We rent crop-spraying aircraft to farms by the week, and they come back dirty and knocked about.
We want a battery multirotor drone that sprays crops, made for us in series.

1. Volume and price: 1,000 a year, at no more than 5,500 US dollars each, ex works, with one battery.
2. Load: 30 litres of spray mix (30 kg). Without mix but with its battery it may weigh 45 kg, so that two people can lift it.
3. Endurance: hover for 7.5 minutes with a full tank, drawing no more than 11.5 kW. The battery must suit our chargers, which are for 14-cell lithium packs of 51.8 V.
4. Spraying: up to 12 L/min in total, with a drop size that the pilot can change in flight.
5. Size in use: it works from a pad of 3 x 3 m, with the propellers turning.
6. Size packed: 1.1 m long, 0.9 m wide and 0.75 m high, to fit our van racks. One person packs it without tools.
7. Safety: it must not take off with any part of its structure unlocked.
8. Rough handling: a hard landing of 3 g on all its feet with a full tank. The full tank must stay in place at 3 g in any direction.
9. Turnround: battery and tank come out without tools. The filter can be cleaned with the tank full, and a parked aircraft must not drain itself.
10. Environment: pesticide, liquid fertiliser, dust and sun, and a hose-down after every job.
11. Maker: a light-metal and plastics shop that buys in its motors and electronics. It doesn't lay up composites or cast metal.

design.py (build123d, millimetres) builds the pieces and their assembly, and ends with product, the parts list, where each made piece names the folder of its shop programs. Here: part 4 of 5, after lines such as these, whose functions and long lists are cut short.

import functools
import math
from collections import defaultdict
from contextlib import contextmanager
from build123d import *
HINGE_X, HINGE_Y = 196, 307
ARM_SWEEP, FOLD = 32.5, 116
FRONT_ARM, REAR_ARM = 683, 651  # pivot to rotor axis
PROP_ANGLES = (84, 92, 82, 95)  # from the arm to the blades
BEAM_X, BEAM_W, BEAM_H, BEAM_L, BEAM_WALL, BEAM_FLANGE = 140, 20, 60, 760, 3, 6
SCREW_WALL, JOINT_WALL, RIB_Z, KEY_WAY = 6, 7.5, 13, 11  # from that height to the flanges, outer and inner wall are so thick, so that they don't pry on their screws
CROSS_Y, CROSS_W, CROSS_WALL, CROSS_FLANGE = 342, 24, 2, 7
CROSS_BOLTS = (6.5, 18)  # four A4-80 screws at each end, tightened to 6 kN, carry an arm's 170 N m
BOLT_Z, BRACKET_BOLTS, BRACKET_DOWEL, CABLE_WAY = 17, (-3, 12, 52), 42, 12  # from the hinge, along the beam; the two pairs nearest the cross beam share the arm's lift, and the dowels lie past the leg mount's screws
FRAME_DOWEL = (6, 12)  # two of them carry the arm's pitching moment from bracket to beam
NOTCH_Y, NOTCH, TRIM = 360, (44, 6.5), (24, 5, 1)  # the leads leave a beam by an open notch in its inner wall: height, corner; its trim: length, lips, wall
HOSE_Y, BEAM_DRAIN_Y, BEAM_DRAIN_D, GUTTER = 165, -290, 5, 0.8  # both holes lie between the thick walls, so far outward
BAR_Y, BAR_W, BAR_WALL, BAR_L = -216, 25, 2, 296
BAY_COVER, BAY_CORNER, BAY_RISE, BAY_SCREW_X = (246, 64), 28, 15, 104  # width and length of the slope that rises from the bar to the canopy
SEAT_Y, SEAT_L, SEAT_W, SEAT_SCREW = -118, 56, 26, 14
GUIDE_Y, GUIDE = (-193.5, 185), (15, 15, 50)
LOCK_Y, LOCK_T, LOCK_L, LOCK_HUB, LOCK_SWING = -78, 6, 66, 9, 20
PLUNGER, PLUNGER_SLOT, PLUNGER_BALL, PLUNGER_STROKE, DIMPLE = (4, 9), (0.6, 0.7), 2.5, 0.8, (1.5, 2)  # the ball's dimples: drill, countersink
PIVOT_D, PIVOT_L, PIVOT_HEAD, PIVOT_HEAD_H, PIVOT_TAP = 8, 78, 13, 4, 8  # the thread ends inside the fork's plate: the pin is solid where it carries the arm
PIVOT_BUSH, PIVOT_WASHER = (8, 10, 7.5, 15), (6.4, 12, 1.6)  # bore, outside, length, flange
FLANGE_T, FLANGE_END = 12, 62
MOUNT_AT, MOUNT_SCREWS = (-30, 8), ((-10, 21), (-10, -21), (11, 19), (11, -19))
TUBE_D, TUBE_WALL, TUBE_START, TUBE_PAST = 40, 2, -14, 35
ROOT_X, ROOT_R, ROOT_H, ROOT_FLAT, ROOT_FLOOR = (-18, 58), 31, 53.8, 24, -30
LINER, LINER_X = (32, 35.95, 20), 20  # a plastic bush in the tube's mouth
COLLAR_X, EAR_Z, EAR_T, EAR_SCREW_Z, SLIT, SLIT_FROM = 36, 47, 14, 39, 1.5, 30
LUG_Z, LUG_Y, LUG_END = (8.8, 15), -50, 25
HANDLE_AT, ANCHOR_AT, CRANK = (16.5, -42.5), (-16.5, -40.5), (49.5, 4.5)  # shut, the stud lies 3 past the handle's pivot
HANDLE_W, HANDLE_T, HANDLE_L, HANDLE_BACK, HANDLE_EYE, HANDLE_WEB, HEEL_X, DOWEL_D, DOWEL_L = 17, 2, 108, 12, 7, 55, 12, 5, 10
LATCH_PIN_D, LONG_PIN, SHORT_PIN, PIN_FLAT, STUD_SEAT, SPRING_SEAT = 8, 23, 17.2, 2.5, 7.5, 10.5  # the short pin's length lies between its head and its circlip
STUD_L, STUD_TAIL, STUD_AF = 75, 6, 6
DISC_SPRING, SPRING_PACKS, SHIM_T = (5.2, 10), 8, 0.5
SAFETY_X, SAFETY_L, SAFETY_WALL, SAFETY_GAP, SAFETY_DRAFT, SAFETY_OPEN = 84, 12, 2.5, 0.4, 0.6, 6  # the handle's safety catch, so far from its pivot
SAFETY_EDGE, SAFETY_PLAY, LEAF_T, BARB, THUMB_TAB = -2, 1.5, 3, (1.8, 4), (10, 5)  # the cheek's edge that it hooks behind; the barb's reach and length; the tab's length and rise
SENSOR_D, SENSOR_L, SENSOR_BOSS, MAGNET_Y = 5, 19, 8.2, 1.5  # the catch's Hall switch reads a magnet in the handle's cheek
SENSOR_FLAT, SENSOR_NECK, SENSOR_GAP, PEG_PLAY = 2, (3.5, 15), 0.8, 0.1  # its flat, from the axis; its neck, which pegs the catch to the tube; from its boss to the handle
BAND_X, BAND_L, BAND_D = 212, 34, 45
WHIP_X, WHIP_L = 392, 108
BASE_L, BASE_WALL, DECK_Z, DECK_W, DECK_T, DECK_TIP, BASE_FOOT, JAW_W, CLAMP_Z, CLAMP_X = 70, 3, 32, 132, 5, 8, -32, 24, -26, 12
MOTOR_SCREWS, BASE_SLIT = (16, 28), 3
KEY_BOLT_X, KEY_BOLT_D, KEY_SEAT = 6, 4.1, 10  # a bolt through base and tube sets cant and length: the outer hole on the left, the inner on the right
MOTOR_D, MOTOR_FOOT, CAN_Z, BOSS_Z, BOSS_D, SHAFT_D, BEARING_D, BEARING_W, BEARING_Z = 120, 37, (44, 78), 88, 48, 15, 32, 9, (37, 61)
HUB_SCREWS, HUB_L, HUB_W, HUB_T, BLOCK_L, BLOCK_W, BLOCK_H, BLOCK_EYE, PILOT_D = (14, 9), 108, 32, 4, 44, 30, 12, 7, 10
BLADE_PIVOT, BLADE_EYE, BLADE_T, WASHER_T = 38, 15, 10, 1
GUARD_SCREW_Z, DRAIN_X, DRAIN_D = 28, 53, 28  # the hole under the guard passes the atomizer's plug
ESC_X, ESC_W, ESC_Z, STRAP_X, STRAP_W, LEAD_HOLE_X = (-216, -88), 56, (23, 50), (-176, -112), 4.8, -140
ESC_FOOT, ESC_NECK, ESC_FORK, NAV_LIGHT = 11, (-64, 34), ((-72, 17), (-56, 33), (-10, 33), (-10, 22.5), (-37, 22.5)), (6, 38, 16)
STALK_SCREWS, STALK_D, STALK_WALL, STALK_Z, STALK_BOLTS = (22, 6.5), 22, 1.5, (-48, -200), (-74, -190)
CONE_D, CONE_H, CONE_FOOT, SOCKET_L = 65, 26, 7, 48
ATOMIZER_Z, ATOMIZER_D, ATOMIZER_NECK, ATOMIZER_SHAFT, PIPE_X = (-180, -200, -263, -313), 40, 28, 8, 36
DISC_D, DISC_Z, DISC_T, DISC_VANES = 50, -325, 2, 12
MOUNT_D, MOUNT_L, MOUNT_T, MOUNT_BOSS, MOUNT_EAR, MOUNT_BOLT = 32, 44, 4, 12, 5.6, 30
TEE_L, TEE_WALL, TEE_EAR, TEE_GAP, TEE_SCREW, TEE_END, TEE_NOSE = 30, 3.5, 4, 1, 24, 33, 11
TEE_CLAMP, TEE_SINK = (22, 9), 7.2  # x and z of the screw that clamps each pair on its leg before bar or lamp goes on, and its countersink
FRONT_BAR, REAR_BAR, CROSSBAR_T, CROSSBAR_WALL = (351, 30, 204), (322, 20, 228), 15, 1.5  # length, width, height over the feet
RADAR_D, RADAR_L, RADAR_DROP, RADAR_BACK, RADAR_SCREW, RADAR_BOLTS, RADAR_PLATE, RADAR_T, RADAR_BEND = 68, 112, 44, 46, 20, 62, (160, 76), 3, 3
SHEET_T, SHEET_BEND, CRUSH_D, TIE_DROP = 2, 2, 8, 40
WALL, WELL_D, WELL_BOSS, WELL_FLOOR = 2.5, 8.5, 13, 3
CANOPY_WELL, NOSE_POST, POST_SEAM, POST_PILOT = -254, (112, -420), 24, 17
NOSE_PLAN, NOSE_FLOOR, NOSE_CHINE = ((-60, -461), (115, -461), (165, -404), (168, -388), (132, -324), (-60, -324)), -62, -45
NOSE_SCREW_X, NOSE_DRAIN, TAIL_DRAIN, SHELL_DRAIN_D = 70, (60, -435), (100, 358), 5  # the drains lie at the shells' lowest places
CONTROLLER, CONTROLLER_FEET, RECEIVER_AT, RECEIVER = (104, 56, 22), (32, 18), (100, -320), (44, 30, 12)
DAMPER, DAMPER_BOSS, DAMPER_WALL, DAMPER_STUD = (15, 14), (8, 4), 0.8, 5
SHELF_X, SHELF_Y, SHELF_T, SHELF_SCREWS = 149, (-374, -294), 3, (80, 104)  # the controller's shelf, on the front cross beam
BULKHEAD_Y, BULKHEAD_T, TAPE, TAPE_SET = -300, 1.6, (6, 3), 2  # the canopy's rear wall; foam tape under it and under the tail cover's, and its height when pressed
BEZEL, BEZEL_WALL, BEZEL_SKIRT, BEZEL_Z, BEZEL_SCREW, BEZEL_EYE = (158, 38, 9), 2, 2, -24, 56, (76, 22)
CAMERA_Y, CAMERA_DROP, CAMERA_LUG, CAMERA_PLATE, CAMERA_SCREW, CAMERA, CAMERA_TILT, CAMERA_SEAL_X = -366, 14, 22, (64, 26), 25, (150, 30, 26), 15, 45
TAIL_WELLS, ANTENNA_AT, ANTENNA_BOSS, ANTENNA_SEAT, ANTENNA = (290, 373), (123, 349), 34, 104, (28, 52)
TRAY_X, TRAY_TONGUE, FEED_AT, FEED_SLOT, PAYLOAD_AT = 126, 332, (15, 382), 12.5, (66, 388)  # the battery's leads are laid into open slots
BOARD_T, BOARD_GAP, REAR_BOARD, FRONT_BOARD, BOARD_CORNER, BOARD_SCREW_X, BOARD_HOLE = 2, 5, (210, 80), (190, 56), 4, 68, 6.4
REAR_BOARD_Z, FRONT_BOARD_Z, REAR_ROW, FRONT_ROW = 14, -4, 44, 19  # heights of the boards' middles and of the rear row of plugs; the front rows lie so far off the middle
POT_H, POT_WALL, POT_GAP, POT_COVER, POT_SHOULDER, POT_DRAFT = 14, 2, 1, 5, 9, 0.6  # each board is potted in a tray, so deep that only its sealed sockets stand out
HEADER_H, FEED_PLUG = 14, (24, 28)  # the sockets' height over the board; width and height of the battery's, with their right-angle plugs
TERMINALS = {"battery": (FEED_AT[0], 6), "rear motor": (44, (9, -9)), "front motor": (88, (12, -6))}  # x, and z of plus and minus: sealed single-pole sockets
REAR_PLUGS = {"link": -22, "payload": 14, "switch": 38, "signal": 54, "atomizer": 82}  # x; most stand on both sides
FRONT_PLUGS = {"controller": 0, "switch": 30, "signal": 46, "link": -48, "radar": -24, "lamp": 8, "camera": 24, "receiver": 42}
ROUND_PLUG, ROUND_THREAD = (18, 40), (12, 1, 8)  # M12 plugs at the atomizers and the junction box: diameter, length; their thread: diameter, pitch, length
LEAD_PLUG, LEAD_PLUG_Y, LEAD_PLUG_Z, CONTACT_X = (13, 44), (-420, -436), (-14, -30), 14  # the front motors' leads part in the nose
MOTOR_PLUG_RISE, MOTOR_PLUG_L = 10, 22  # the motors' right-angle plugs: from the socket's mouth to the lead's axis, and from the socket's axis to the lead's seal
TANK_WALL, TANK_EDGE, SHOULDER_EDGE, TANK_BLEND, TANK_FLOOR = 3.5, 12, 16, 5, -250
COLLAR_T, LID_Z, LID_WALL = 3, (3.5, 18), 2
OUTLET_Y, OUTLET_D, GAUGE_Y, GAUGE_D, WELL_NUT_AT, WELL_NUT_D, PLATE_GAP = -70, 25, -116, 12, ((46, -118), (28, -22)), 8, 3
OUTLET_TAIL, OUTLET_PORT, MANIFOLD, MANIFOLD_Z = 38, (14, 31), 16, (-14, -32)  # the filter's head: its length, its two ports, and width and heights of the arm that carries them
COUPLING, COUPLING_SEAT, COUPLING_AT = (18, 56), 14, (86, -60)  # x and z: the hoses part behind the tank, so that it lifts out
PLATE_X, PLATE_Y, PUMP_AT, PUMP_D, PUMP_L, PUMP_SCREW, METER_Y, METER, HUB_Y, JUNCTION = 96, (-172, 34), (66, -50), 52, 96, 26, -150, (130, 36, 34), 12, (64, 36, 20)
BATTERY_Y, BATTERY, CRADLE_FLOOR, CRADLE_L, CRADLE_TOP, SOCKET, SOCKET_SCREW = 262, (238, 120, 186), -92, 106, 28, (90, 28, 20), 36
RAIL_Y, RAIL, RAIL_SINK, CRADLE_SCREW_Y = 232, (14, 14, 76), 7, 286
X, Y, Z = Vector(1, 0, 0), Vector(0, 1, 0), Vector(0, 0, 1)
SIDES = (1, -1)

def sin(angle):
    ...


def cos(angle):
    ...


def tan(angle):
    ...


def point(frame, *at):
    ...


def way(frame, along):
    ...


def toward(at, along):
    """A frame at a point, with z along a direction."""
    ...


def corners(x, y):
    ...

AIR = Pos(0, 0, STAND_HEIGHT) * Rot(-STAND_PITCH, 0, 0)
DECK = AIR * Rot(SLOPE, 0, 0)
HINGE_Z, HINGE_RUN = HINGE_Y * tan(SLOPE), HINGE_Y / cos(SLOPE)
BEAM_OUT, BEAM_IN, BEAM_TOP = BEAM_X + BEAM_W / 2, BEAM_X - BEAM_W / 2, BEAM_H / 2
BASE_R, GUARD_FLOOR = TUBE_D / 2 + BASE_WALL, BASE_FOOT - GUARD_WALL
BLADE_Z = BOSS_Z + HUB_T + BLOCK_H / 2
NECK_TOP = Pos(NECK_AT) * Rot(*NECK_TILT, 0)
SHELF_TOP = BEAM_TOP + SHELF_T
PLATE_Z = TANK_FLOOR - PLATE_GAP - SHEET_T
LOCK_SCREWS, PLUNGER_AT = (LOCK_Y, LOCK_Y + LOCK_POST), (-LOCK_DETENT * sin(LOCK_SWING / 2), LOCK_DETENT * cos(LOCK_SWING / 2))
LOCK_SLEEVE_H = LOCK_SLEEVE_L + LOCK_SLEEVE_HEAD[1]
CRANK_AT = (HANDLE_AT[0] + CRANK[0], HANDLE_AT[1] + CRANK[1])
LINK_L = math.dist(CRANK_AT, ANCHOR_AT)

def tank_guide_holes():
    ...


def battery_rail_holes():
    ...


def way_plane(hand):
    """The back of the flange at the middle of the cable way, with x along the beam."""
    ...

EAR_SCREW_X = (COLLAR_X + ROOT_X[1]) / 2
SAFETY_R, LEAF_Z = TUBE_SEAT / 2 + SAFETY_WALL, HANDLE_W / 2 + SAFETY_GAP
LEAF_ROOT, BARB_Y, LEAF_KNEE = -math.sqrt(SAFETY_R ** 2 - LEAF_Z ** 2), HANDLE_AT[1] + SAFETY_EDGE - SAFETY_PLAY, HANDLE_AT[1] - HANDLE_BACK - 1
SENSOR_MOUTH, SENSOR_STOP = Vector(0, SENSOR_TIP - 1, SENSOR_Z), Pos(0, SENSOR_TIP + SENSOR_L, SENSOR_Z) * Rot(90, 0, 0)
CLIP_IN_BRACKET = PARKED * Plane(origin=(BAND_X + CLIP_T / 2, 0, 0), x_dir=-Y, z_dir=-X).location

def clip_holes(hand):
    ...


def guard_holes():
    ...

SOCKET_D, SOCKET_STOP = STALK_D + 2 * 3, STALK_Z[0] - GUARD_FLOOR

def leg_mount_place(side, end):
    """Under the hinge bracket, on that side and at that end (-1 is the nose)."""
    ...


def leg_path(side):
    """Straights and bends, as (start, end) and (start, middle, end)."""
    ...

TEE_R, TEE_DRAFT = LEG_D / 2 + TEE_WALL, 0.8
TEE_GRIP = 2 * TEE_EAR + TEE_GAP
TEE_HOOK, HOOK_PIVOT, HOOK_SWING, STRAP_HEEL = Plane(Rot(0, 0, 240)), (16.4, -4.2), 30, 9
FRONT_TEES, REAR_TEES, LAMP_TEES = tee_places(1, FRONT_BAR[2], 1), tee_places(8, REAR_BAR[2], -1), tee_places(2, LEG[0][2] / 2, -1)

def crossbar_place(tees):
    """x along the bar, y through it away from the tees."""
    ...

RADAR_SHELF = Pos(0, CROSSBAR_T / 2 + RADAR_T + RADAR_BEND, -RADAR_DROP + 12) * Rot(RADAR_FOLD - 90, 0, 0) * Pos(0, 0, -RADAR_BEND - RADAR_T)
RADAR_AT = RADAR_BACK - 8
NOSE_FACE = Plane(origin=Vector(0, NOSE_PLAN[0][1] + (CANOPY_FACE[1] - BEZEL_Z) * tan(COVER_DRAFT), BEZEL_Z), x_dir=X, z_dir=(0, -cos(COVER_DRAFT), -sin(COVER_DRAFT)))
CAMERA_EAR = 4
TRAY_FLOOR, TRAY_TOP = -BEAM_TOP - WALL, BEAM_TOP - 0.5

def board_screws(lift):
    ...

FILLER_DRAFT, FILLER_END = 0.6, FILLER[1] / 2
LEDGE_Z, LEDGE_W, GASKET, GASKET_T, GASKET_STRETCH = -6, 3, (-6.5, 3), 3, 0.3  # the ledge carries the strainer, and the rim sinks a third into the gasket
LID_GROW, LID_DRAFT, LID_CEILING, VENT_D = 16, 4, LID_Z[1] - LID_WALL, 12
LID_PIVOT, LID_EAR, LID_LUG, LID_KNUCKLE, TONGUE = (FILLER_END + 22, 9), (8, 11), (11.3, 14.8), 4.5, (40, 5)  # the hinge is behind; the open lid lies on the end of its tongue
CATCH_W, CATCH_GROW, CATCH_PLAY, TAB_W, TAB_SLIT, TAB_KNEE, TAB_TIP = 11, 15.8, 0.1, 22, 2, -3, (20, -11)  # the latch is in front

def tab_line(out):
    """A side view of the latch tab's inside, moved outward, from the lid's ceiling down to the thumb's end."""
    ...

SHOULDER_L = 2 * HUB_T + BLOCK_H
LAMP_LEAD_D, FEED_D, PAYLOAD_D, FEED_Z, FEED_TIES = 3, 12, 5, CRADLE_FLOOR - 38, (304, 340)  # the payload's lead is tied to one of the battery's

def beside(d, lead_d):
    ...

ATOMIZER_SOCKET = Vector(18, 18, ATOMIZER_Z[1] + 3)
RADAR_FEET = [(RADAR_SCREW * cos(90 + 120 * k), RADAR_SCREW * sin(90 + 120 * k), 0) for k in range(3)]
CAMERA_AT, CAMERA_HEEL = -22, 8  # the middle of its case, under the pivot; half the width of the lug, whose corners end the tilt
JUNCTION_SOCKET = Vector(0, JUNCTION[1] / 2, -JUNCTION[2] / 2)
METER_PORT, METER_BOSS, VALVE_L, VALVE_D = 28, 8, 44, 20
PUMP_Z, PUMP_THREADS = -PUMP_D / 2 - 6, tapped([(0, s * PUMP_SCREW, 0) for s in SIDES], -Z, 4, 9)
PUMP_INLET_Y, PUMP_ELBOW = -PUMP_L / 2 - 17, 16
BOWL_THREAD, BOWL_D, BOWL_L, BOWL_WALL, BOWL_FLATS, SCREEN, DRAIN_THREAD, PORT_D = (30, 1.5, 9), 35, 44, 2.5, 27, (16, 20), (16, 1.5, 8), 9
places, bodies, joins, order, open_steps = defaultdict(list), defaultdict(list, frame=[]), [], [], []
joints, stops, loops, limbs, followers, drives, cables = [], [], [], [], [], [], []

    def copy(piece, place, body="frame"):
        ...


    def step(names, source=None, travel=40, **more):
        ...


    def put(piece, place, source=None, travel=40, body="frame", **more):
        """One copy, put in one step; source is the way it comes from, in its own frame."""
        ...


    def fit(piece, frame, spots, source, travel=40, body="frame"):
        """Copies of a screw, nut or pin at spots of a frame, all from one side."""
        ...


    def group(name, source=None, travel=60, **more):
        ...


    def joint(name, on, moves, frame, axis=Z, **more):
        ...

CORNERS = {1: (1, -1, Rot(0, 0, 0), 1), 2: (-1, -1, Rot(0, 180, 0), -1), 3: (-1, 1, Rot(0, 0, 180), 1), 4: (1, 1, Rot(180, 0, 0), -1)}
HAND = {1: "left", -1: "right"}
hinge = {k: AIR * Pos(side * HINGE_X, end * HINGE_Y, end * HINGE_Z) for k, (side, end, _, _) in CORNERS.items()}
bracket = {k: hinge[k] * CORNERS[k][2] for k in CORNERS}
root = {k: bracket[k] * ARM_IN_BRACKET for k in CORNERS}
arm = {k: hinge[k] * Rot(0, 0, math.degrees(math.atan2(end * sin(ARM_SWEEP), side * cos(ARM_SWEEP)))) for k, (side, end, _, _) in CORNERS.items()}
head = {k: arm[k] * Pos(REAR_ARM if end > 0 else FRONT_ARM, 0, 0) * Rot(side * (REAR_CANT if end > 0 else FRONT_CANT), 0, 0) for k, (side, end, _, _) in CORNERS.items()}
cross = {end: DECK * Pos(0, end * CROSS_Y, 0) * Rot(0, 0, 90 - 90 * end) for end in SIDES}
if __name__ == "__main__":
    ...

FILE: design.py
    for s in SIDES:
        beam_name = f"Side beam {HAND[s]}-1"
        fit("Screw M6x20", DECK, [(s * (BEAM_IN + JOINT_WALL), end * CROSS_Y + y, z) for end in SIDES for y, z in corners(*CROSS_BOLTS)], X * s, 45)
        for end in SIDES:
            joins.append([put("Edge trim", DECK * Pos(s * (BEAM_IN + BEAM_WALL / 2), end * NOTCH_Y, 0) * Rot(0, 0, 90 - 90 * end), Y, 30), beam_name, "glue"])
        joins.append([put("Hose bush", DECK * toward((s * (BEAM_X + GUTTER), HOSE_Y, -BEAM_TOP), -Z), Z, 12), beam_name, "glue"])
        for y in GUIDE_Y:
            guide = DECK * Pos(s * BEAM_IN, y, 0) * Rot(0, 0, 90 + 90 * s)
            put("Tank guide", guide, X, 20)
            fit("Countersunk screw M4x20", guide, [h["at"] - X * 0.22 for h in tank_guide_holes()], X, 25)
    put("Battery cradle", DECK * Pos(0, BATTERY_Y, 0), -Z, 70)
    for s in SIDES:
        rail = DECK * Pos(s * (BEAM_IN - SHEET_T), RAIL_Y, 0) * Rot(0, 0, 90 + 90 * s)
        fit("Button screw M4x8", DECK, [(s * (BEAM_IN - SHEET_T), CRADLE_SCREW_Y, z) for z in (BOLT_Z, -BOLT_Z)], X * -s, 12)
        put("Battery rail", rail, X, 20)
        fit("Screw M4x16", rail, [h["at"] - X * RAIL_SINK for h in battery_rail_holes()], X, 25)
    socket = DECK * Pos(0, BATTERY_Y, CRADLE_FLOOR + SHEET_T)
    put("Battery socket", socket, Z, 120)
    fit("Screw M4x10", socket, [(s * SOCKET_SCREW, 0, -SHEET_T) for s in SIDES], -Z, 15)
    brackets, clips = {}, {}
    for k, (side, end, _, _) in CORNERS.items():
        with group(f"bracket {k}", X * side, 25):
            brackets[k] = put(f"Hinge bracket {HAND[side]}", bracket[k])
            dowels = fit("Dowel 6x12", DECK, [(side * (BEAM_OUT - SCREW_WALL + FRAME_DOWEL[1]), end * (HINGE_RUN - BRACKET_DOWEL), z) for z in (BOLT_Z, -BOLT_Z)], X * -side, 10)
            liner = put("Hinge bush", bracket[k] * way_plane(side) * Pos(0, 0, FLANGE_T), Z, 75)
        joins += [[liner, brackets[k], "glue"], *([name, brackets[k], "press"] for name in dowels)]
        bolts = [(side * (BEAM_OUT - SCREW_WALL), end * (HINGE_RUN - run), z) for run in BRACKET_BOLTS for z in (BOLT_Z, -BOLT_Z)]
        step([copy("Screw M6x16", DECK * toward(at, X * -side)) for at in bolts], path=[list(way(DECK, X * -side) * 35), list(way(DECK, Z) * 70)])
        clip = bracket[k] * CLIP_IN_BRACKET
        step([name := copy(f"Parking clip {HAND[side]}", clip)], X * side, 20)
        clips[k] = name
        fit("Countersunk screw M4x10", clip, [h["at"] + h["along"] * 0.72 for h in clip_holes(side)], -clip_holes(side)[0]["along"], 15)
    put("Tank bar", DECK * Pos(0, BAR_Y, BEAM_TOP + BAR_W / 2), Z, 10)
    fit("Screw M4x8", DECK, [(s * BEAM_X, BAR_Y, BEAM_TOP + BAR_WALL) for s in SIDES], Z, 40)
    put("Bay cover", DECK * Pos(0, BAR_Y - BAR_W / 2, BEAM_TOP + BAR_W), Z, 10)
    fit("Tapping screw 2.9x9.5", DECK, [(s * BAY_SCREW_X, BAR_Y, BEAM_TOP + BAR_W + SHEET_T) for s in SIDES], Z, 12)
    BALL_Z = PLUNGER_BALL / 2 / sin(45) - DIMPLE[1] / 2  # seated in a dimple
    BALL_SINK = PLUNGER_BALL / 2 - BALL_Z
    for s in SIDES:
        name, ball_name, beam_name = f"tank lock {HAND[s]}", f"lock ball {HAND[s]}", f"Side beam {HAND[s]}-1"
        pivot = DECK * Pos(s * BEAM_X, LOCK_Y, BEAM_TOP)
        detent = pivot * Pos(s * PLUNGER_AT[0], PLUNGER_AT[1], 0)
        with group(name, way(DECK, Z), 15):
            lock = put("Tank lock", pivot * Pos(0, 0, LOCK_T * (s < 0)) * Rot(0, 90 - 90 * s, 0), body=name)
            step(unit := [copy("Ball plunger", detent * Rot(180, 0, 0), name), copy("Plunger ball", detent * Pos(0, 0, BALL_Z), ball_name)], way(DECK, Z), 12)  # set flush with the underside
        sleeves = fit("Tank lock sleeve", DECK, [(s * BEAM_X, y, BEAM_TOP) for y in LOCK_SCREWS], Z, 15)
        fit("Screw M4x16", DECK, [(s * BEAM_X, y, BEAM_TOP + LOCK_SLEEVE_H) for y in LOCK_SCREWS], Z, 25)
        joint(name, "frame", name, pivot, Z * -s, range=[0, LOCK_SWING], holds_by=[unit[1], beam_name])
        joint(ball_name, name, ball_name, detent, type="slide", range=[BALL_SINK - PLUNGER_STROKE, BALL_SINK])
        followers.append({"joint": ball_name, "between": [unit[1], beam_name], "toward": -1})
        stops += [{"joint": name, "at": at, "between": [lock, sleeves[1]]} for at in (0, LOCK_SWING)]
    seats = [put("Tank seat", DECK * Pos(s * BEAM_X, SEAT_Y, BEAM_TOP), Z, 10) for s in SIDES]
    fit("Screw M4x10", DECK, [(s * BEAM_X, SEAT_Y + j * SEAT_SCREW, BEAM_TOP + WELL_FLOOR) for s in SIDES for j in SIDES], Z, 55)

    # Boards, each potted in its tray on the bench and screwed to its cross beam
    for end, which, lift in ((1, "Rear", REAR_BOARD_Z), (-1, "Front", FRONT_BOARD_Z)):
        face = cross[end] * Plane(origin=(0, CROSS_W / 2, lift), x_dir=-X, z_dir=Y).location
        with group(f"{which.lower()} board", way(face, Z), 20):
            potted = put(f"{which} board tray", face), put(f"{which} board", face * Pos(0, 0, BOARD_GAP), Z, 20)
            sleeves = fit("Board sleeve", face, [(x, y, 0) for x, y in board_screws(lift)], Z, 20)
            compound = put(f"{which} potting", face, in_place="poured")
        joins += [[compound, name, "glue"] for name in (*potted, *sleeves)]
        fit("Screw M3x20", face, [(x, y, POT_H) for x, y in board_screws(lift)], Z, 25)

    # Shelf with the flight controller on its dampers, and the receiver
    controller, receiver = DECK * Pos(0, -CROSS_Y, SHELF_TOP + DAMPER[1]), DECK * Pos(*RECEIVER_AT, SHELF_TOP)
    with group("shelf", way(DECK, Z), 20):
        shelf = put("Controller shelf", DECK * Pos(0, 0, BEAM_TOP))
        with group("controller", way(DECK, Z), 10):
            put("Flight controller", controller)
            step([copy("Damper", controller * Pos(x, y, -DAMPER[1])) for x, y in corners(*CONTROLLER_FEET)], way(DECK, -Z), 10)
        fit("Button screw M3x6", controller, [(x, y, -DAMPER[1] - SHELF_T) for x, y in corners(*CONTROLLER_FEET)], -Z, 10)
        joins.append([put("Receiver", receiver, Z, 10), shelf, "glue"])  # on double-sided foam tape
        joins.append([put("Canopy seal", DECK * Pos(0, BULKHEAD_Y, SHELF_TOP), Z, 10), shelf, "glue"])
    fit("Screw M4x10", DECK, [(s * x, -CROSS_Y, SHELF_TOP) for x in SHELF_SCREWS for s in SIDES], Z, 30)
    joins.append([put("Tail seal", DECK * Pos(0, CROSS_Y - CROSS_W / 2 + TAPE[0] / 2, BEAM_TOP), Z, 10), "Cross beam-1", "glue"])
    fit("Lead plug", DECK, [(0, y, z) for y in LEAD_PLUG_Y for z in LEAD_PLUG_Z], X, 10)

    # Nose shell with bezel and camera
    camera_foot = DECK * Pos(0, CAMERA_Y, NOSE_FLOOR)
    camera = camera_foot * Pos(0, 0, -CAMERA_DROP)
    with group("nose", way(DECK, -Z), 70):
        nose = put("Nose shell", DECK)
        put("Nose bezel", DECK * NOSE_FACE.location, Z, 10)
        fit("Tapping screw 2.9x9.5", DECK * NOSE_FACE.location, [(s * BEZEL_SCREW, 0, -WALL) for s in SIDES], -Z, 12)
        put("Camera bracket", camera_foot, -Z, 10)
        fit("Screw M3x8", camera_foot, [(s * CAMERA_SCREW, 0, -WALL) for s in SIDES], -Z, 12)
        fit("Nut M3", camera_foot, [(s * CAMERA_SCREW, 0, WALL) for s in SIDES], Z, 8)
        joins += [[seal, nose, "snap"] for seal in fit("Plug grommet", camera_foot, [(s * CAMERA_SEAL_X, 0, 0) for s in SIDES], -Z, 10)]
        put("Camera", camera, -Z, 20, "camera")
        fit("Screw M4x35", camera, [X * (CAMERA_LUG / 2 + CAMERA_EAR)], X, 40)
        fit("Lock nut M4", camera, [X * -(CAMERA_LUG / 2 + CAMERA_EAR)], -X, 10)
    joint("camera tilt", "frame", "camera", camera, X, range=[-CAMERA_TILT, CAMERA_TILT], holds_by=["Camera-1", "Camera bracket-1"])
    stops += [{"joint": "camera tilt", "at": s * CAMERA_TILT, "between": ["Camera-1", "Camera bracket-1"]} for s in SIDES]
    fit("Screw M4x10", DECK, [(s * NOSE_SCREW_X, -CROSS_Y, -BEAM_TOP - WELL_FLOOR) for s in SIDES], -Z, 45)
    tray = put("Tail shell", DECK, -Z, 70)
    joins += [[name, tray, "snap"] for name in fit("Lead grommet", DECK, [(s * FEED_AT[0], FEED_AT[1], TRAY_FLOOR) for s in SIDES], -Z, 10)]
    joins.append([put("Plug grommet", DECK * toward((*PAYLOAD_AT, TRAY_FLOOR), -Z), Z, 10), tray, "snap"])
    fit("Screw M4x10", DECK, [(s * NOSE_SCREW_X, CROSS_Y, TRAY_FLOOR) for s in SIDES], -Z, 15)

    # Landing gear
    lead_tie = {}
    for side, end, _, _ in CORNERS.values():
        put("Leg mount", leg_mount_place(side, end), -Z, 10)
        fit("Screw M4x20", leg_mount_place(side, end), [(x, y, -MOUNT_BOSS) for x, y in MOUNT_SCREWS], -Z, 25)

    for i, s in enumerate(SIDES):
        with group(f"{HAND[s]} leg", way(AIR, -Z), 50):
            tube = put(f"Leg {HAND[s]}", Pos())
            for tees in (LAMP_TEES, FRONT_TEES, REAR_TEES):
                swing = {"at": list(point(tees[i] * TEE_HOOK.location, *HOOK_PIVOT, 0)), "axis": list(way(tees[i], -Z)), "angle": HOOK_SWING}
                put("Tee", tees[i], -TEE_HOOK.y_dir, 30)  # a gauge gives its height and turn
                put("Tee strap", tees[i], TEE_HOOK.x_dir.rotate(Axis.Z, -HOOK_SWING / 2), 60, turn=swing)  # hooked in and swung shut; their own screw draws both onto the leg
                fit("Countersunk screw M3x16", tees[i], [(TEE_CLAMP[0], TEE_R - 0.24, TEE_CLAMP[1])], Y, 20)
                fit("Lock nut M3", tees[i], [(TEE_CLAMP[0], TEE_R - TEE_GRIP + TEE_CLAMP[1] * tan(TEE_DRAFT), TEE_CLAMP[1])], -Y, 10)
            for foot in (leg_path(s)[6], leg_path(s)[14]):
                sleeve = put("Skid sleeve", Pos((foot[0] + foot[1]) / 2), -Z, 30)
                joins += [[sleeve, tube, "clamp"], [sleeve, tube, "glue"]]
        for end in SIDES:
            fit("Screw M4x40", leg_mount_place(s, end), [(MOUNT_D / 2 + 0.1, 0, -MOUNT_BOLT)], X, 45)
            fit("Lock nut M4", leg_mount_place(s, end), [(-MOUNT_D / 2 - 0.1, 0, -MOUNT_BOLT)], -X, 10)
        lamp = LAMP_TEES[i] * Plane(origin=(TEE_SCREW, TEE_R, 0), x_dir=X, z_dir=Y).location
        step(unit := [copy("Lamp", lamp), copy("Lamp lens", lamp)], way(lamp, Z), 20)
        joins.append([*unit, "glue"])
        fit("Lock nut M4", LAMP_TEES[i], [(TEE_SCREW, TEE_R - TEE_GRIP, 0)], -Y, 10)
        lead_tie[s] = FRONT_TEES[i] * Pos(0, 0, -math.copysign(TIE_DROP, way(FRONT_TEES[i], Z).Z))
        joins.append([put("Lead tie", lead_tie[s], in_place="tied"), tube, "tie"])
    for piece, tees in (("Front crossbar", FRONT_TEES), ("Rear crossbar", REAR_TEES)):
        put(piece, crossbar_place(tees), Y, 10)
        for s, tee in zip(SIDES, tees):
            step([copy("Crush sleeve", tee * toward((TEE_SCREW, TEE_R + CROSSBAR_T / 2, 0), Y))], X * s, 30)
            fit("Screw M4x30", tee, [(TEE_SCREW, TEE_R - TEE_GRIP, 0)], -Y, 35)
            fit("Lock nut M4", tee, [(TEE_SCREW, TEE_R + CROSSBAR_T, 0)], Y, 10)
    bar = crossbar_place(FRONT_TEES)
    radar = bar * RADAR_SHELF * Pos(0, RADAR_AT, 0)
    with group("radar", way(bar, Y), 10):
        put("Radar bracket", bar)
        put("Radar", radar, -Z, 10)
        fit("Screw M4x10", radar, [Vector(at) + Z * RADAR_T for at in RADAR_FEET], Z, 12)
    fit("Screw M4x12", bar, [(s * RADAR_BOLTS, CROSSBAR_T / 2 - CROSSBAR_WALL, 0) for s in SIDES], -Y, 30)
    fit("Lock nut M4", bar, [(s * RADAR_BOLTS, CROSSBAR_T / 2 + RADAR_T, 0) for s in SIDES], Y, 10)

    def latch_angle(fold):
        """How far the handle stands open when the arm is folded so far."""
        anchor, crank = point(Rot(0, 0, -fold), *ANCHOR_AT, 0) - Vector(*HANDLE_AT), Vector(*CRANK)
        at_pivot = math.degrees(math.acos((anchor.length ** 2 + crank.length ** 2 - LINK_L ** 2) / (2 * anchor.length * crank.length)))
        return math.degrees(math.atan2(-anchor.Y, anchor.X)) % 360 + crank.get_angle(X) - at_pivot

    # Arms, each with its motor head
    BLADE_STOP = 90 + math.degrees(math.acos(BLADE_EYE / math.hypot(BLADE_PIVOT - BLOCK_L / 2, BLOCK_W / 2)) - math.atan2(BLOCK_W / 2, BLADE_PIVOT - BLOCK_L / 2))
    OVER_CENTRE = 0.35
    LATCH_OPEN = round(latch_angle(FOLD) - 0.1, 1)
    FRONT_OF, STOW_OUT, STOW_BLADE = {3: 2, 4: 1}, {-1: -2.75, 1: 6}, 92.8

    def before_folding(k):
        """Both blades are laid side by side along the arm, and the safety catch is held aside. The front arm folds first, and the rear one passes over it."""
        side, end, _, sense = CORNERS[k]
        stowed = {f"rotor {k}": sense * (90 - PROP_ANGLES[k - 1] - STOW_OUT[end] * side * end), f"blade {k}a": sense * STOW_BLADE, f"blade {k}b": -sense * STOW_BLADE, f"catch {k}": SAFETY_OPEN}
        return {**before_folding(FRONT_OF[k]), f"latch {FRONT_OF[k]}": LATCH_OPEN, **stowed} if k in FRONT_OF else stowed

    safety = {}
    for k, (side, end, _, sense) in CORNERS.items():
        limb, handle, link, rotor = f"arm {k}", f"handle {k}", f"link {k}", f"rotor {k}"
        hub, grip = head[k] * Rot(0, 0, PROP_ANGLES[k - 1]), root[k] * Pos(*HANDLE_AT, 0)
        slant = Rot(0, 0, math.degrees(math.atan2(CRANK_AT[1] - ANCHOR_AT[1], CRANK_AT[0] - ANCHOR_AT[0])))
        anchor, crank = root[k] * Pos(*ANCHOR_AT, 0) * slant, root[k] * Pos(*CRANK_AT, 0) * slant
        up = -side * end  # the root's z, seen from above
        safety[k] = root[k] * Pos(HANDLE_AT[0] + SAFETY_X, 0, 0) * Rot(0, 90 - 90 * up, 0)
        step([copy("Long pin", anchor, link)], way(AIR, Z), 40)
        fit("Latch stud", anchor, [X * PIN_FLAT], X, 40, link)
        with group(limb, way(arm[k], X), 70):
            fitting = put("Arm root", root[k], body=limb)
            joins += [[fit("Pivot bush", root[k], [Z * s * ROOT_H / 2], Z * s, 10, limb)[0], fitting, "press"] for s in SIDES]
            with group(handle, way(grip, -Y), 25):
                lever = put("Latch handle", grip, body=handle)
                magnet, = fit("Magnet", grip, [(SAFETY_X, MAGNET_Y, -up * (HANDLE_W / 2 - HANDLE_T))], Z * -up, 5, handle)
            for s in SIDES:
                joins.append([fit("Handle pin", grip, [Z * s * (LUG_Z[1] - DOWEL_L)], Z * s, 12, limb)[0], fitting, "press"])
            tube = put("Rear arm tube" if end > 0 else "Front arm tube", arm[k], X, 80, limb)  # a setting pin of 8 through both bushes locates it, within 0.15 degree, until it is clamped
            joins.append([put("Tube liner", arm[k] * toward(X * LINER_X, X), -Z, 60, limb), tube, "glue"])
            fit("Screw M4x20", root[k], [(EAR_SCREW_X, -EAR_T / 2, s * EAR_SCREW_Z) for s in SIDES], -Y, 25, limb)
            fit("Lock nut M4", root[k], [(EAR_SCREW_X, EAR_T / 2, s * EAR_SCREW_Z) for s in SIDES], Y, 10, limb)
            step([catch := copy("Safety catch", safety[k], limb)], way(arm[k], X), 640)
            sensor = put("Arm switch", safety[k] * SENSOR_STOP, Z, 40, limb)  # its lead goes in first, is hooked out at the tube's mouth, and then gets its plug
            band = put("Arm band", arm[k] * Pos(BAND_X, 0, 0), X, 540, limb)
            joins += [[magnet, lever, "glue"], [tube, fitting, "clamp"], [tube, fitting, "glue"], [band, tube, "glue"], [catch, tube, "glue"], [sensor, catch, "glue"]]
            if end > 0:
                joins.append([put("Whip antenna", arm[k] * Pos(WHIP_X, 0, 0), -Z, 10, limb), tube, "glue"])
            joins.append([put("Tube grommet", arm[k] * Pos((REAR_ARM if end > 0 else FRONT_ARM) + LEAD_HOLE_X, 0, 0), Z, 15, limb), tube, "snap"])
            step(esc := [copy("Speed controller", head[k], limb), copy("Navigation light", head[k], limb)], way(head[k], Z), 20)
            with group(f"motor {k}", way(head[k], X), 90):
                base = put("Motor base", head[k], body=limb)
                motor = [copy("Motor stator", head[k], limb), copy("Motor rotor", hub, rotor)]
                bearings = [copy(piece, head[k] * Pos(0, 0, z), body) for z in BEARING_Z for piece, body in (("Motor bearing outer ring", limb), ("Motor bearing inner ring", rotor))]
                step(motor + bearings, way(head[k], Z), 10)
                fit("Screw M4x12", head[k], [(MOTOR_SCREWS[0], s * MOTOR_SCREWS[1], DECK_Z - DECK_T) for s in SIDES], -Z, 15, limb)
            fit("Screw M4x16", head[k], [(-MOTOR_SCREWS[0], s * MOTOR_SCREWS[1], ESC_Z[0]) for s in SIDES], -Z, 20, limb)
            fit("Screw M4x55", head[k], [(side * KEY_BOLT_X, BASE_R, 0)], Y, 60, limb)
            fit("Lock nut M4", head[k], [(side * KEY_BOLT_X, -BASE_R, 0)], -Y, 12, limb)
            fit("Screw M4x30", head[k], [(s * CLAMP_X, JAW_W / 2, CLAMP_Z) for s in SIDES], Y, 35, limb)
            fit("Lock nut M4", head[k], [(s * CLAMP_X, -JAW_W / 2, CLAMP_Z) for s in SIDES], -Y, 10, limb)
            joins += [[base, tube, "clamp"], [*esc, "glue"]]
            for x in STRAP_X:
                strap = put("Strap", head[k] * Pos(x, 0, 0), body=limb, in_place="tied")
                joins += [[strap, tube, "tie"], [strap, esc[0], "tie"]]
            put("Motor guard", head[k], -Z, 95, limb)
            for h in guard_holes():
                fit("Button screw M3x10", head[k], [h["at"]], -h["along"], 12, limb)
            if end < 0:
                fit("Button screw M3x8", head[k], [(x, y, GUARD_FLOOR) for x, y in corners(*STALK_SCREWS)], -Z, 12, limb)
        fit("Pivot pin", hinge[k], [Z * PIVOT_L / 2], Z, 85)
        fit("Washer M6", hinge[k], [Z * -PIVOT_L / 2], -Z, 10)
        fit("Bolt M6x8", hinge[k], [Z * (-PIVOT_L / 2 - PIVOT_WASHER[2])], -Z, 15)
        trunnion = crank * Rot(90 + 90 * up, 0, 0)
        short_pin = put("Short pin", trunnion, -Z, 25, link)
        joins.append([put("Circlip", trunnion * Pos(0, 0, SHORT_PIN / 2) * Rot(0, 0, 90), Z, 6, link), short_pin, "snap"])
        fit("Latch shim", crank, [X * PIN_FLAT], X, 100, link)
        fit("Latch spring", crank, [X * (PIN_FLAT + SHIM_T)], X, 100, link)
        fit("Latch screw", anchor, [X * (PIN_FLAT + STUD_L)], X, 100, link)
        limbs.append({"name": f"catch {k}", "of": catch, "box": [[-SAFETY_L, LEAF_KNEE - THUMB_TAB[0] - 1, 0], [SAFETY_L, LEAF_ROOT - 2, SAFETY_R]],
                      "at": list(point(safety[k], 0, LEAF_ROOT, LEAF_Z + LEAF_T / 2)), "axis": list(way(safety[k], -X)), "range": [0, SAFETY_OPEN]})
        # Spread, the arm is held by the stops: past centre, the springs press the handle's heel on the root with 2.7 N m, and the root on the bracket.
        # The safety catch then hooks the handle. Its switch is on only within 2 degrees of home, and dead centre lies at 9.
        # Parked, the clip holds the arm and, through the stud, the open handle.
        joint(f"fold {k}", "frame", limb, root[k], range=[-OVER_CENTRE, FOLD], holds_by=[band, clips[k]], after=before_folding(k))
        joint(f"latch {k}", limb, handle, grip, -Z, range=[0, LATCH_OPEN], holds_by=[band, clips[k]], after=before_folding(k))
        joint(f"link {k}", handle, link, crank)
        loops.append({"between": [link, "frame"], "at": list(anchor.position), "axis": list(way(anchor, Z))})
        stops += [{"joint": f"fold {k}", "at": -OVER_CENTRE, "between": [fitting, brackets[k]]}, {"joint": f"fold {k}", "at": FOLD, "between": [band, clips[k]]},
                  {"joint": f"latch {k}", "at": 0, "between": [lever, fitting]}]

        # Folding propeller
        with group(f"propeller {k}", way(hub, Z), 20):
            put("Hub plate", hub * Pos(0, 0, BOSS_Z), body=rotor)
            spacer = put("Hub block", hub * Pos(0, 0, BOSS_Z + HUB_T), Z, 10, rotor)
            pivots = [hub * Rot(0, 0, turn) * Pos(BLADE_PIVOT, 0, BLADE_Z) for turn in (0, 180)]
            washers = fit("Blade washer", hub, [(s * BLADE_PIVOT, 0, BOSS_Z + HUB_T) for s in SIDES], Z, 10, rotor)
            blades = [put("Blade ccw" if sense > 0 else "Blade cw", at, Z, 20, f"blade {k}{tag}") for at, tag in zip(pivots, "ab")]
            fit("Blade washer", hub, [(s * BLADE_PIVOT, 0, BLADE_Z + BLADE_T / 2) for s in SIDES], Z, 10, rotor)
            put("Hub plate", hub * Pos(0, 0, BOSS_Z + HUB_T + BLOCK_H), Z, 10, rotor)
            fit("Blade bolt", hub, [(s * BLADE_PIVOT, 0, BOSS_Z + SHOULDER_L) for s in SIDES], Z, 35, rotor)
            fit("Lock nut M6", hub, [(s * BLADE_PIVOT, 0, BOSS_Z) for s in SIDES], -Z, 12, rotor)
        fit("Button screw M4x30", hub, [(x, y, BOSS_Z + SHOULDER_L) for x, y in corners(*HUB_SCREWS)], Z, 35, rotor)
        joint(rotor, limb, rotor, head[k], Z * sense)
        drives.append({"joint": rotor, "by": motor, "rated": 8, "peak": 15, "speed": 3400 * 6, "brake": False})
        for at, tag, one, washer in zip(pivots, "ab", blades, washers):
            joint(f"blade {k}{tag}", rotor, f"blade {k}{tag}", at, Z * sense, range=[-BLADE_STOP, BLADE_STOP], holds_by=[washer, one])
            stops += [{"joint": f"blade {k}{tag}", "at": s * BLADE_STOP, "between": [one, spacer]} for s in SIDES]

        # Atomizer under each rear motor
        if end > 0:
            disc = f"disc {k}"
            put("Stalk cone", head[k] * Pos(0, 0, GUARD_FLOOR), -Z, 10, limb)
            fit("Screw M3x16", head[k], [(x, y, GUARD_FLOOR - CONE_FOOT) for x, y in corners(*STALK_SCREWS)], -Z, 45, limb)
            with group(f"atomizer {k}", way(hub, -Z), 45):
                put("Stalk", head[k], body=limb)
                step(unit := [copy("Atomizer motor", head[k], limb), copy("Atomizer spindle", head[k], disc)], way(hub, -Z), 30)
                fit("Screw M3x35", head[k], [(0, SOCKET_D / 2, STALK_BOLTS[1])], Y, 40, limb)
                fit("Lock nut M3", head[k], [(0, -SOCKET_D / 2, STALK_BOLTS[1])], -Y, 10, limb)
                put("Spray disc", head[k] * Pos(0, 0, DISC_Z), -Z, 12, disc)
                fit("Button screw M3x10", head[k], [Z * DISC_Z], -Z, 12, disc)
            fit("Screw M3x35", head[k], [(0, SOCKET_D / 2 + 0.2, STALK_BOLTS[0])], Y, 40, limb)
            fit("Lock nut M3", head[k], [(0, -SOCKET_D / 2 - 0.2, STALK_BOLTS[0])], -Y, 10, limb)
            fit("Round plug", head[k], [ATOMIZER_SOCKET], Z, 12, limb)
            joint(f"atomizer {k}", limb, disc, head[k] * Pos(0, 0, DISC_Z), -Z)
            drives.append({"joint": f"atomizer {k}", "by": unit, "rated": 0.4, "peak": 0.8, "speed": 12000 * 6, "brake": False})

    # The motors' plugs on the rear board, the lower ones first. Each points at the nearer beam.
    INNER, OUTER, BOARD_Y = BEAM_X - 3.2, BEAM_X + 3.5, CROSS_Y + CROSS_W / 2 + BOARD_GAP + BOARD_T  # two columns of leads lie in each beam
    SOCKET_Y = BOARD_Y + HEADER_H + 0.1  # the sockets stand on the board's copper
    LANES, motor_plug = {"rear motor": (9, -9), "front motor": (9, 3)}, {}  # the heights of plus and minus in the beam
    for pole in (1, 0):
        names = []
        for name in LANES:
            x, heights = TERMINALS[name]
            for s in SIDES:
                motor_plug[name, s, pole] = DECK * Plane(origin=(s * x, SOCKET_Y, heights[pole]), x_dir=X * s, z_dir=Y).location
                names.append(copy("Motor plug", motor_plug[name, s, pole]))
        step(names, path=[list(way(DECK, move)) for move in (Y * 12, Z * 80)])

    # Covers
    put("Canopy", DECK, Z, 130)
    fit("Screw M4x10", DECK, [(s * BEAM_X, CANOPY_WELL, BEAM_TOP + WELL_FLOOR) for s in SIDES], Z, 70)
    fit("Tapping screw 2.9x13", DECK, [(s * NOSE_POST[0], NOSE_POST[1], POST_SEAM - WELL_FLOOR) for s in SIDES], -Z, 105)
    with group("tail", way(DECK, Z), 60):
        put("Tail cover", DECK)
        fit("RTK antenna", DECK, [(s * ANTENNA_AT[0], ANTENNA_AT[1], ANTENNA_SEAT) for s in SIDES], Z, 15)
        fit("Thin nut M8", DECK, [(s * ANTENNA_AT[0], ANTENNA_AT[1], ANTENNA_SEAT - WALL) for s in SIDES], -Z, 80)
    fit("Screw M4x10", DECK, [(s * BEAM_X, y, BEAM_TOP + WELL_FLOOR) for s in SIDES for y in TAIL_WELLS], Z, 80)

    # Tank with its filler, pumps and meter; it drops into the frame between the open locks, which are then pushed shut, and the battery slides in behind it
    floor, plate, filler = DECK * Pos(0, 0, TANK_FLOOR), DECK * Pos(0, 0, PLATE_Z), DECK * NECK_TOP
    well_nuts = [(s * x, y, 0) for x, y in WELL_NUT_AT for s in SIDES]
    pump = {s: plate * Pos(s * PUMP_AT[0], PUMP_AT[1], 0) for s in SIDES}
    with group("tank", way(DECK, Z), 420):
        tank = put("Tank", DECK)
        for at in well_nuts:
            step(unit := [copy("Well nut sleeve", floor * Pos(at)), copy("Well nut core", floor * Pos(at))], way(DECK, -Z), 20)
            joins.append([unit[0], tank, "snap"])
        for piece, seal_piece, y, length in (("Filter head", "Outlet seal", OUTLET_Y, 20), ("Level gauge", "Gauge seal", GAUGE_Y, 310)):
            top_hat = put(seal_piece, floor * Pos(0, y, 0), -Z, 10)
            joins += [[top_hat, tank, "snap"], [put(piece, floor * Pos(0, y, 0), -Z, length), top_hat, "press"]]
        with group("pumps", way(DECK, -Z), 50):
            put("Pump plate", plate)
            for s in SIDES:
                step(unit := [copy("Pump", pump[s]), copy("Pump impeller", pump[s], f"impeller {HAND[s]}")], way(DECK, -Z), 10)
                fit("Button screw M4x10", pump[s], [(0, j * PUMP_SCREW, SHEET_T) for j in SIDES], Z, 12)
                joint(f"pump {HAND[s]}", "frame", f"impeller {HAND[s]}", pump[s] * Pos(0, 0, PUMP_Z), Y)
                drives.append({"joint": f"pump {HAND[s]}", "by": unit, "rated": 0.05, "peak": 0.1, "speed": 5500 * 6, "brake": False})
            for piece, y, pitch in (("Flowmeter", METER_Y, METER[0] / 2 - 14), ("Junction box", HUB_Y, JUNCTION[0] / 2 - 10)):
                put(piece, plate * Pos(0, y, 0), -Z, 10)
                fit("Button screw M4x10", plate, [(s * pitch, y, SHEET_T) for s in SIDES], Z, 12)
            # The tank stands above the atomizers: shut, these keep it from draining; open, they let the pumps' air out ahead of the liquid
            fit("Shut-off valve", plate, [(s * METER_PORT, METER_Y + METER[1] / 2 + METER_BOSS, -METER[2] / 2) for s in SIDES], Y, 12)
        fit("Screw M4x16", plate, well_nuts, -Z, 20)
        with group("filter bowl", way(DECK, -Z), 20):
            put("Filter bowl", floor * Pos(0, OUTLET_Y, 0))
            put("Filter screen", floor * Pos(0, OUTLET_Y, 0), Z, 50)
            put("Drain cap", floor * Pos(0, OUTLET_Y, -OUTLET_TAIL - BOWL_L), -Z, 12)
        collar = put("Filler collar", filler, Z, 15)
        joins += [[collar, tank, "weld"], [put("Strainer", filler * Pos(0, 0, LEDGE_Z), Z, 70), collar, "rests"]]
        with group("lid", path=[list(way(filler, move)) for move in (Y * -2.2, Z * 30)]):
            lid = put("Filler lid", filler, body="lid")
            joins.append([put("Lid gasket", filler * Pos(0, 0, LID_CEILING - GASKET_T), -Z, 30, "lid"), lid, "press"])
            joins.append([put("Breather", filler * Pos(0, 0, LID_Z[1]), Z, 10, "lid"), lid, "snap"])
        fit("Screw M3x35", filler, [(LID_LUG[1], *LID_PIVOT)], X, 40)
        fit("Lock nut M3", filler, [(-LID_LUG[1], *LID_PIVOT)], -X, 10)
    edge = Vector(TONGUE[1], COLLAR_T - LID_PIVOT[1])
    LID_OPEN, TAB_OPEN = round(edge.get_angle(X) + math.degrees(math.acos(LID_KNUCKLE / edge.length)) + 2 * FILLER_DRAFT, 1), 8
    limbs.append({"name": "lid latch", "of": lid, "box": [[-TAB_W / 2 - 1, -FILLER_END - 30, TAB_TIP[1] - 1], [TAB_W / 2 + 1, -FILLER_END - 10, LID_CEILING - 0.5]],
                  "at": list(point(filler, 0, *tab_line(LID_WALL / 2)[0])), "axis": list(way(filler, -X)), "range": [0, TAB_OPEN]})
    joint("lid", "frame", "lid", filler * Pos(0, *LID_PIVOT), -X, range=[0, LID_OPEN], holds_by=[lid, collar], after={"lid latch": TAB_OPEN})
    stops.append({"joint": "lid", "at": LID_OPEN, "between": [lid, collar]})
    joins += [[tank, name, "rests"] for name in (*seats, "Side beam left-1", "Side beam right-1")]
    battery = put("Battery", socket, Z, 200)
    fit("Round plug", plate * Pos(0, HUB_Y, 0), [JUNCTION_SOCKET], Y, 12)
    for s in SIDES:
        fit("Hose coupling", DECK, [(s * COUPLING_AT[0], HOSE_Y, COUPLING_AT[1])], X * s, 10)
    for y in FEED_TIES:
        put("Feed tie", DECK * Pos(FEED_AT[0], y, FEED_Z) * Rot(-90, 0, 0), in_place="tied")
    joins += [[battery, f"Battery rail-{n}", "snap"] for n in (1, 2)]

    # Supply rails
    #   51.8 V (14 cells, 30 Ah; 58.8 V charged): battery, socket, two 35 mm2 silicone leads, sealed 350 A plugs on the rear board; 220 A steady, 600 A for 10 s.
    #   From the rear board: four speed controllers (50 A steady, 142 A peak; 8 mm2 pairs on sealed right-angle 150 A plugs, keyed apart for plus and minus),
    #   two atomizers (9.6 A steady, 19 A for seconds; fused 15 A, 1.5 mm2 cores, 30 A plugs), the tank's junction box (fused 3 A: two pumps, two valves,
    #   flowmeter, level gauge) and the front board with the flight controller (fused 3 A). These fuses break 1500 A at 125 V. Both boards clamp the rail.
    #   On the front board, each behind a fuse of 1 A: the two lamps, and two 100 V converters for 12 V 1 A; one serves the receiver, the other camera and radar, each fused.
    #   5 V 0.2 A from the front board's regulator: the four arm switches and the signal leads.
    # Drivers and inputs
    #   Each motor hangs on its own speed controller by three phase leads; there is no brake and no encoder.
    #   Front speed controllers and arm switches: front board. Rear ones and both atomizers: rear board, and the link to the front board.
    #   Pumps and atomizers have their drivers inside, and take their orders over CAN, as radar and flowmeter give theirs. The junction box opens each valve with its pump.
    #   RTK antennas: flight controller. Whip antennas: receiver. The battery's own button switches everything off.
    # Each lead ends in a sealed, keyed plug, and no plug fits the socket of another job. The battery's rail is only on the 3 mm family: lamp 2 poles, payload 4, link 10, controller 16.
    # 12 V and less is only on the 2 mm family: motor signal 2 poles, arm switch 3, camera 4, radar 6, receiver 8. The antennas have 4 mm coaxial plugs; each hose ends in a push-in fitting.
    # The motors' leads are threaded with bare contacts, and their plugs clicked on afterwards; the atomizers' leads are threaded from the board, and their round plugs wired afterwards.
    # The other plugs pass the beams (14 x 26), the hinge bushes (42 x 20) and the 20 mm holes, whose grommets are split; the battery's leads lie in open slots.
    # At the hinges they are drawn at their longest: a folded arm needs 30 less, which slides back into its tube.
    RED, LEAD, HOSE = "#b3261e rubber", "black rubber", "#2c2d30 plastic"
    UPPER_ROW, LOWER_ROW = FRONT_BOARD_Z + FRONT_ROW, FRONT_BOARD_Z - FRONT_ROW
    TURN_Y, POWER_TURN = {INNER: NOTCH_Y + 21, OUTER: NOTCH_Y + 27.5}, 15  # the rear motors' leads turn so much further back

    def via(frame, at, along, body="frame"):
        return [body, list(point(frame, *at)), list(way(frame, Vector(along).normalized()))]

    def cable(d, finish, *stations):
        cables.append({"d": d, "finish": finish, "through": list(stations)})

    def back(stations):
        return [[body, at, [-v for v in along]] for body, at, along in reversed(stations)]

    def bent(d, route, body="frame"):
        """Stations along the straights of a route, which are joined by bends of three diameters' radius."""
        r, ways = 3 * d, [(b - a).normalized() for a, b in zip(route, route[1:])]
        stations = [(route[0], ways[0])]
        for at, u, v in zip(route[1:], ways, ways[1:]):
            half = u.get_angle(v) / 2
            lead = max(r * tan(half), 2)
            stations += [(at - u * lead, u), *[(at + (v - u).normalized() * r * (1 / cos(half) - 1), (u + v).normalized())] * (half > 20), (at + v * lead, v)]
        return [[body, list(at), list(along)] for at, along in (*stations, (route[-1], ways[-1]))]

    def on(frame, *spots):
        return [point(frame, *at) for at in spots]

    def mouth(k, x, y, z, angle):
        """Where a lead turns toward the window in the arm's root; z as in the deck's frame."""
        z *= -CORNERS[k][0] * CORNERS[k][1]
        return on(root[k], (x + 50, y, z), (x, y, z), (x - 5 * cos(angle), y + 5 * sin(angle), z))

    def slot(k, run, z, lane_z, start=23):
        """From the fork through the bush, and round into the beam's outer column."""
        side, end = CORNERS[k][:2]
        return on(DECK, (side * (HINGE_X - start), end * (HINGE_RUN - run), z), (side * OUTER, end * (HINGE_RUN - run), z if abs(lane_z - z) < 3 else lane_z))

    def notch(side, end, column, z):
        return on(DECK, (side * column, end * TURN_Y[column], z))

    def plug(end, x, z):
        """Round and square into a board's socket; x and z as in the deck's frame."""
        return on(DECK, (x, end * (BOARD_Y + 40), z), (x, end * (BOARD_Y + POT_COVER), z))

    def power(name, side, pole, column, z):
        """From the rear end of a beam into a motor's plug, which it enters straight; a rear motor's lead passes behind the front motor's plugs."""
        at, y = motor_plug[name, side, pole], TURN_Y[column] + POWER_TURN
        contact = on(at, (CONTACT_X, 0, MOTOR_PLUG_RISE))
        if column == INNER:
            return on(DECK, (side * column, SOCKET_Y + MOTOR_PLUG_RISE, z)) + on(at, (MOTOR_PLUG_L + 5, 0, MOTOR_PLUG_RISE)) + contact
        behind = on(DECK, (side * column, NOTCH_Y + 6, z), (side * (column - 6), y, z), (side * (TERMINALS["front motor"][0] + 2), y, z))
        return behind + on(at, (MOTOR_PLUG_L + 11, 0, MOTOR_PLUG_RISE)) + contact

    for s, colour in zip(SIDES, (RED, LEAD)):
        x = s * FEED_AT[0]
        cable(FEED_D, colour, *bent(FEED_D, on(DECK, (x, BATTERY_Y, CRADLE_FLOOR + SHEET_T), (x, BATTERY_Y, FEED_Z), (x, FEED_AT[1], FEED_Z), (x, FEED_AT[1], TERMINALS["battery"][1]))))
    for k, (side, end, _, _) in CORNERS.items():
        limb, plugs, row = f"arm {k}", *((REAR_PLUGS, REAR_ROW) if end > 0 else (FRONT_PLUGS, UPPER_ROW))
        inward = round(way(root[k], Y).dot(way(arm[k], Y)))  # the side of the arm that has the window
        leave = lambda x, y, z: on(head[k], (LEAD_HOLE_X + x, inward * y, ESC_Z[0]), (LEAD_HOLE_X + x, inward * y, z))
        for y in (-10, 0, 10):
            cable(5, LEAD, via(head[k], (ESC_NECK[0], y, 36), X, limb), via(head[k], (-50, y, 35.5), X, limb))
        for pole, (s, colour) in enumerate(zip(SIDES, (RED, LEAD))):
            route = slot(k, 15, s * 7, s * 9)
            if end > 0:
                route += power("rear motor", side, pole, OUTER, LANES["rear motor"][pole])
            else:  # the front leads cross under the canopy, each by a plug, and run back inside the other beam
                y, z, lane = LEAD_PLUG_Y[side > 0], LEAD_PLUG_Z[pole], LANES["front motor"][pole]
                route += on(DECK, (side * OUTER, -402, s * 9), (side * 95, -406, s * 9 - 8), (side * 50, y, z), (side * CONTACT_X, y, z))
                onward = on(DECK, (-side * CONTACT_X, y, z), (-side * 50, y, z), (-side * 95, -392, lane - 6))
                cable(6, colour, *bent(6, onward + notch(-side, -1, INNER, lane) + power("front motor", -side, pole, INNER, lane)))
            cable(6, colour, *bent(6, leave(1, s * 3.1, -2) + mouth(k, 34, 2, s * 7, 19), limb), *bent(6, route))
        cable(3.5, LEAD, *bent(3.5, leave(-4, 0, 6) + mouth(k, 34, 4, 12, 19), limb), *bent(3.5, slot(k, 20, 7, 3.7) + notch(side, end, OUTER, 3.7) + plug(end, side * plugs["signal"], row)))
        switch = on(safety[k] * SENSOR_STOP, (0, 0, -SENSOR_NECK[1]), (0, 0, -SENSOR_NECK[1] - 5.5))
        cable(2, LEAD, *bent(2, switch + mouth(k, 30, 12, -3, 10), limb), *bent(2, slot(k, 28, -2, 0.8) + notch(side, end, OUTER, 0.8) + plug(end, side * plugs["switch"], row)))
        if end > 0:
            pump_place, meter = pump[side], plate * Pos(side * METER_PORT, METER_Y, -METER[2] / 2)
            up = lambda y: on(head[k], (DRAIN_X, y, -34), (DRAIN_X, y, 7), (-60, y, 7), (LEAD_HOLE_X + 20, y, -11), (LEAD_HOLE_X - 60, y, -11))  # over the key bolt, under the motor's leads
            cable(6, LEAD, via(head[k], ATOMIZER_SOCKET + Z * ROUND_PLUG[1], Z, limb), *bent(6, up(-3.5 * inward) + mouth(k, 26, 8.5, -7.5, 20), limb),
                  *bent(6, slot(k, 21, -7, -2.5) + notch(side, 1, OUTER, -2.5) + plug(1, side * plugs["atomizer"], row)))
            aerial = on(DECK, (side * (OUTER + 2), 100, 7), (side * (OUTER + 2), 60, -3), (side * (OUTER + 2), -390, -3), (side * 120, -390, SHELF_TOP + 8))
            aerial += on(receiver, (side * 8 + 6, -62, 8), (side * 8 + 6, -RECEIVER[1] / 2, 8))
            cable(2, LEAD, *bent(2, on(arm[k], (WHIP_X, 0, 3 - TUBE_D / 2), (WHIP_X, 0, -9)) + mouth(k, 34, 10, 6, 10), limb), *bent(2, slot(k, 27, 6, 7) + aerial))
            route = on(DECK, (side * ANTENNA_AT[0], ANTENNA_AT[1], ANTENNA_SEAT - 10), (side * ANTENNA_AT[0], ANTENNA_AT[1], 66), (side * 120, 399, 50), (side * 120, 399, -10.5))
            cable(2, LEAD, *bent(2, route + notch(side, 1, INNER, -10.5) + on(DECK, (side * INNER, -386, -10.5)) + on(controller, (side * 44, -52, 12), (side * 44, -CONTROLLER[1] / 2, 12))))
            # Spray mix: filter, pump, flowmeter, shut-off valve, coupling, side beam, arm, feed pipe
            outlet, inlet = point(floor, side * OUTLET_PORT[0], OUTLET_Y + OUTLET_PORT[1], MANIFOLD_Z[1]), point(pump_place, 0, PUMP_INLET_Y, PUMP_Z - PUMP_ELBOW)
            down = way(DECK, -Z)
            cable(12, HOSE, *bent(12, [outlet, outlet + down * ((inlet - outlet).dot(down) + 37), inlet + down * 37, inlet]))
            route = on(pump_place, (0, 12 - PUMP_L / 2, PUMP_Z - PUMP_D / 2 - 8), (0, 12 - PUMP_L / 2, -96)) + on(meter, (0, -52, METER[2] / 2 - 96), (0, -52, 0), (0, -METER[1] / 2 - METER_BOSS, 0))
            cable(8, HOSE, *bent(8, route))
            coupling, drop = DECK * toward((side * COUPLING_AT[0], HOSE_Y, COUPLING_AT[1]), X * side), side * (BEAM_X + GUTTER)
            cable(8, HOSE, via(meter, (0, METER[1] / 2 + METER_BOSS + VALVE_L, 0), Y), via(plate, (side * 30, -20, -26), Y), via(plate, (side * 44, 50, -18), (0, 1, 0.6)), via(DECK, (side * 30, 118, -160), (0, 0.6, 1)),
                  via(DECK, (side * 22, 152, -100), (0, 0.5, 1)), via(coupling, (0, 0, -COUPLING[1] / 2), Z), via(coupling, (0, 0, -COUPLING_SEAT), Z))
            route = on(DECK, (side * (OUTER - 1), HOSE_Y + 50, 0), (drop, HOSE_Y, 0), (drop, HOSE_Y, COUPLING_AT[1])) + on(coupling, (0, 0, COUPLING_SEAT))
            cable(8, HOSE, *back(bent(8, slot(k, 9, 0, 0, 27) + route)),
                  *back(bent(8, up(3.5 * inward) + mouth(k, 26.5, 8.5, 0, 20), limb)), via(head[k], (PIPE_X, 0, ATOMIZER_Z[0] - 4), -Z, limb))
            cable(3, LEAD, *bent(3, on(plate, (side * 14, HUB_Y - 10, -JUNCTION[2]), (side * 14, HUB_Y - 10, -40)) + on(meter, (0, 48, -24), (0, 48, -VALVE_D / 2))))
    junction = plate * Pos(0, HUB_Y, -JUNCTION[2] / 2)
    x = FEED_AT[0] + beside(FEED_D, PAYLOAD_D)
    slanting = [(PAYLOAD_AT[0], PAYLOAD_AT[1] + rise * tan(25), TRAY_FLOOR + rise) for rise in (-56, 22)]  # through its grommet, and on behind the motors' plugs
    route = on(DECK, (x, BATTERY_Y, FEED_Z), (x, FEED_TIES[1] + 18, FEED_Z), *slanting) + plug(1, REAR_PLUGS["payload"], REAR_ROW)
    cable(PAYLOAD_D, LEAD, via(junction, (0, JUNCTION[1] / 2 + ROUND_PLUG[1], 0), Y), *bent(PAYLOAD_D, route))
    for s in SIDES:
        cable(4, LEAD, via(junction, (s * JUNCTION[0] / 2, 0, 0), X * s), via(pump[s], (0, PUMP_L / 2, PUMP_Z), -Y))
    cable(3, LEAD, via(junction, (-10, -JUNCTION[1] / 2, 0), -Y), via(plate, (-17, OUTLET_Y + OUTLET_PORT[1], -5), -Y), via(plate, (-21, OUTLET_Y, -5), -Y), via(plate, (-10, METER_Y + METER[1] / 2, -24), -Y))
    cable(3, LEAD, via(junction, (10, -JUNCTION[1] / 2, 0), -Y), via(plate, (17, OUTLET_Y + OUTLET_PORT[1], -5), -Y), via(plate, (21, OUTLET_Y, -5), -Y), via(floor, (9, GAUGE_Y, -9), -X))
    cable(6, LEAD, *bent(6, plug(1, REAR_PLUGS["link"], REAR_ROW)[::-1] + on(DECK, (-INNER, NOTCH_Y + 33, -4.3)) + notch(-1, -1, INNER, -4.3) + plug(-1, FRONT_PLUGS["link"], LOWER_ROW)))
    x = FRONT_PLUGS["controller"]
    cable(6, LEAD, *bent(6, plug(-1, x, UPPER_ROW)[::-1] + on(controller, (x, CROSS_Y - BOARD_Y - 40, 7), (x, -CONTROLLER[1] / 2, 7))))
    cable(3, LEAD, *bent(3, plug(-1, FRONT_PLUGS["receiver"], LOWER_ROW)[::-1] + on(receiver, (-10, -76, 8), (-10, -RECEIVER[1] / 2, 8))))

    def out(d, x, side, y):
        """From a plug of the front board's lower row, down through a grommet in the nose."""
        turns = on(DECK, (x, -BOARD_Y - 36, -44)) + on(camera_foot, (side * CAMERA_SEAL_X, y, 18), (side * CAMERA_SEAL_X, y, -4))
        return bent(d, plug(-1, x, LOWER_ROW)[::-1] + turns)

    cable(3, LEAD, *out(3, FRONT_PLUGS["camera"], 1, -2.5), via(camera, (CAMERA_SEAL_X, 0, CAMERA_AT + CAMERA[2] / 2), -Z, "camera"))
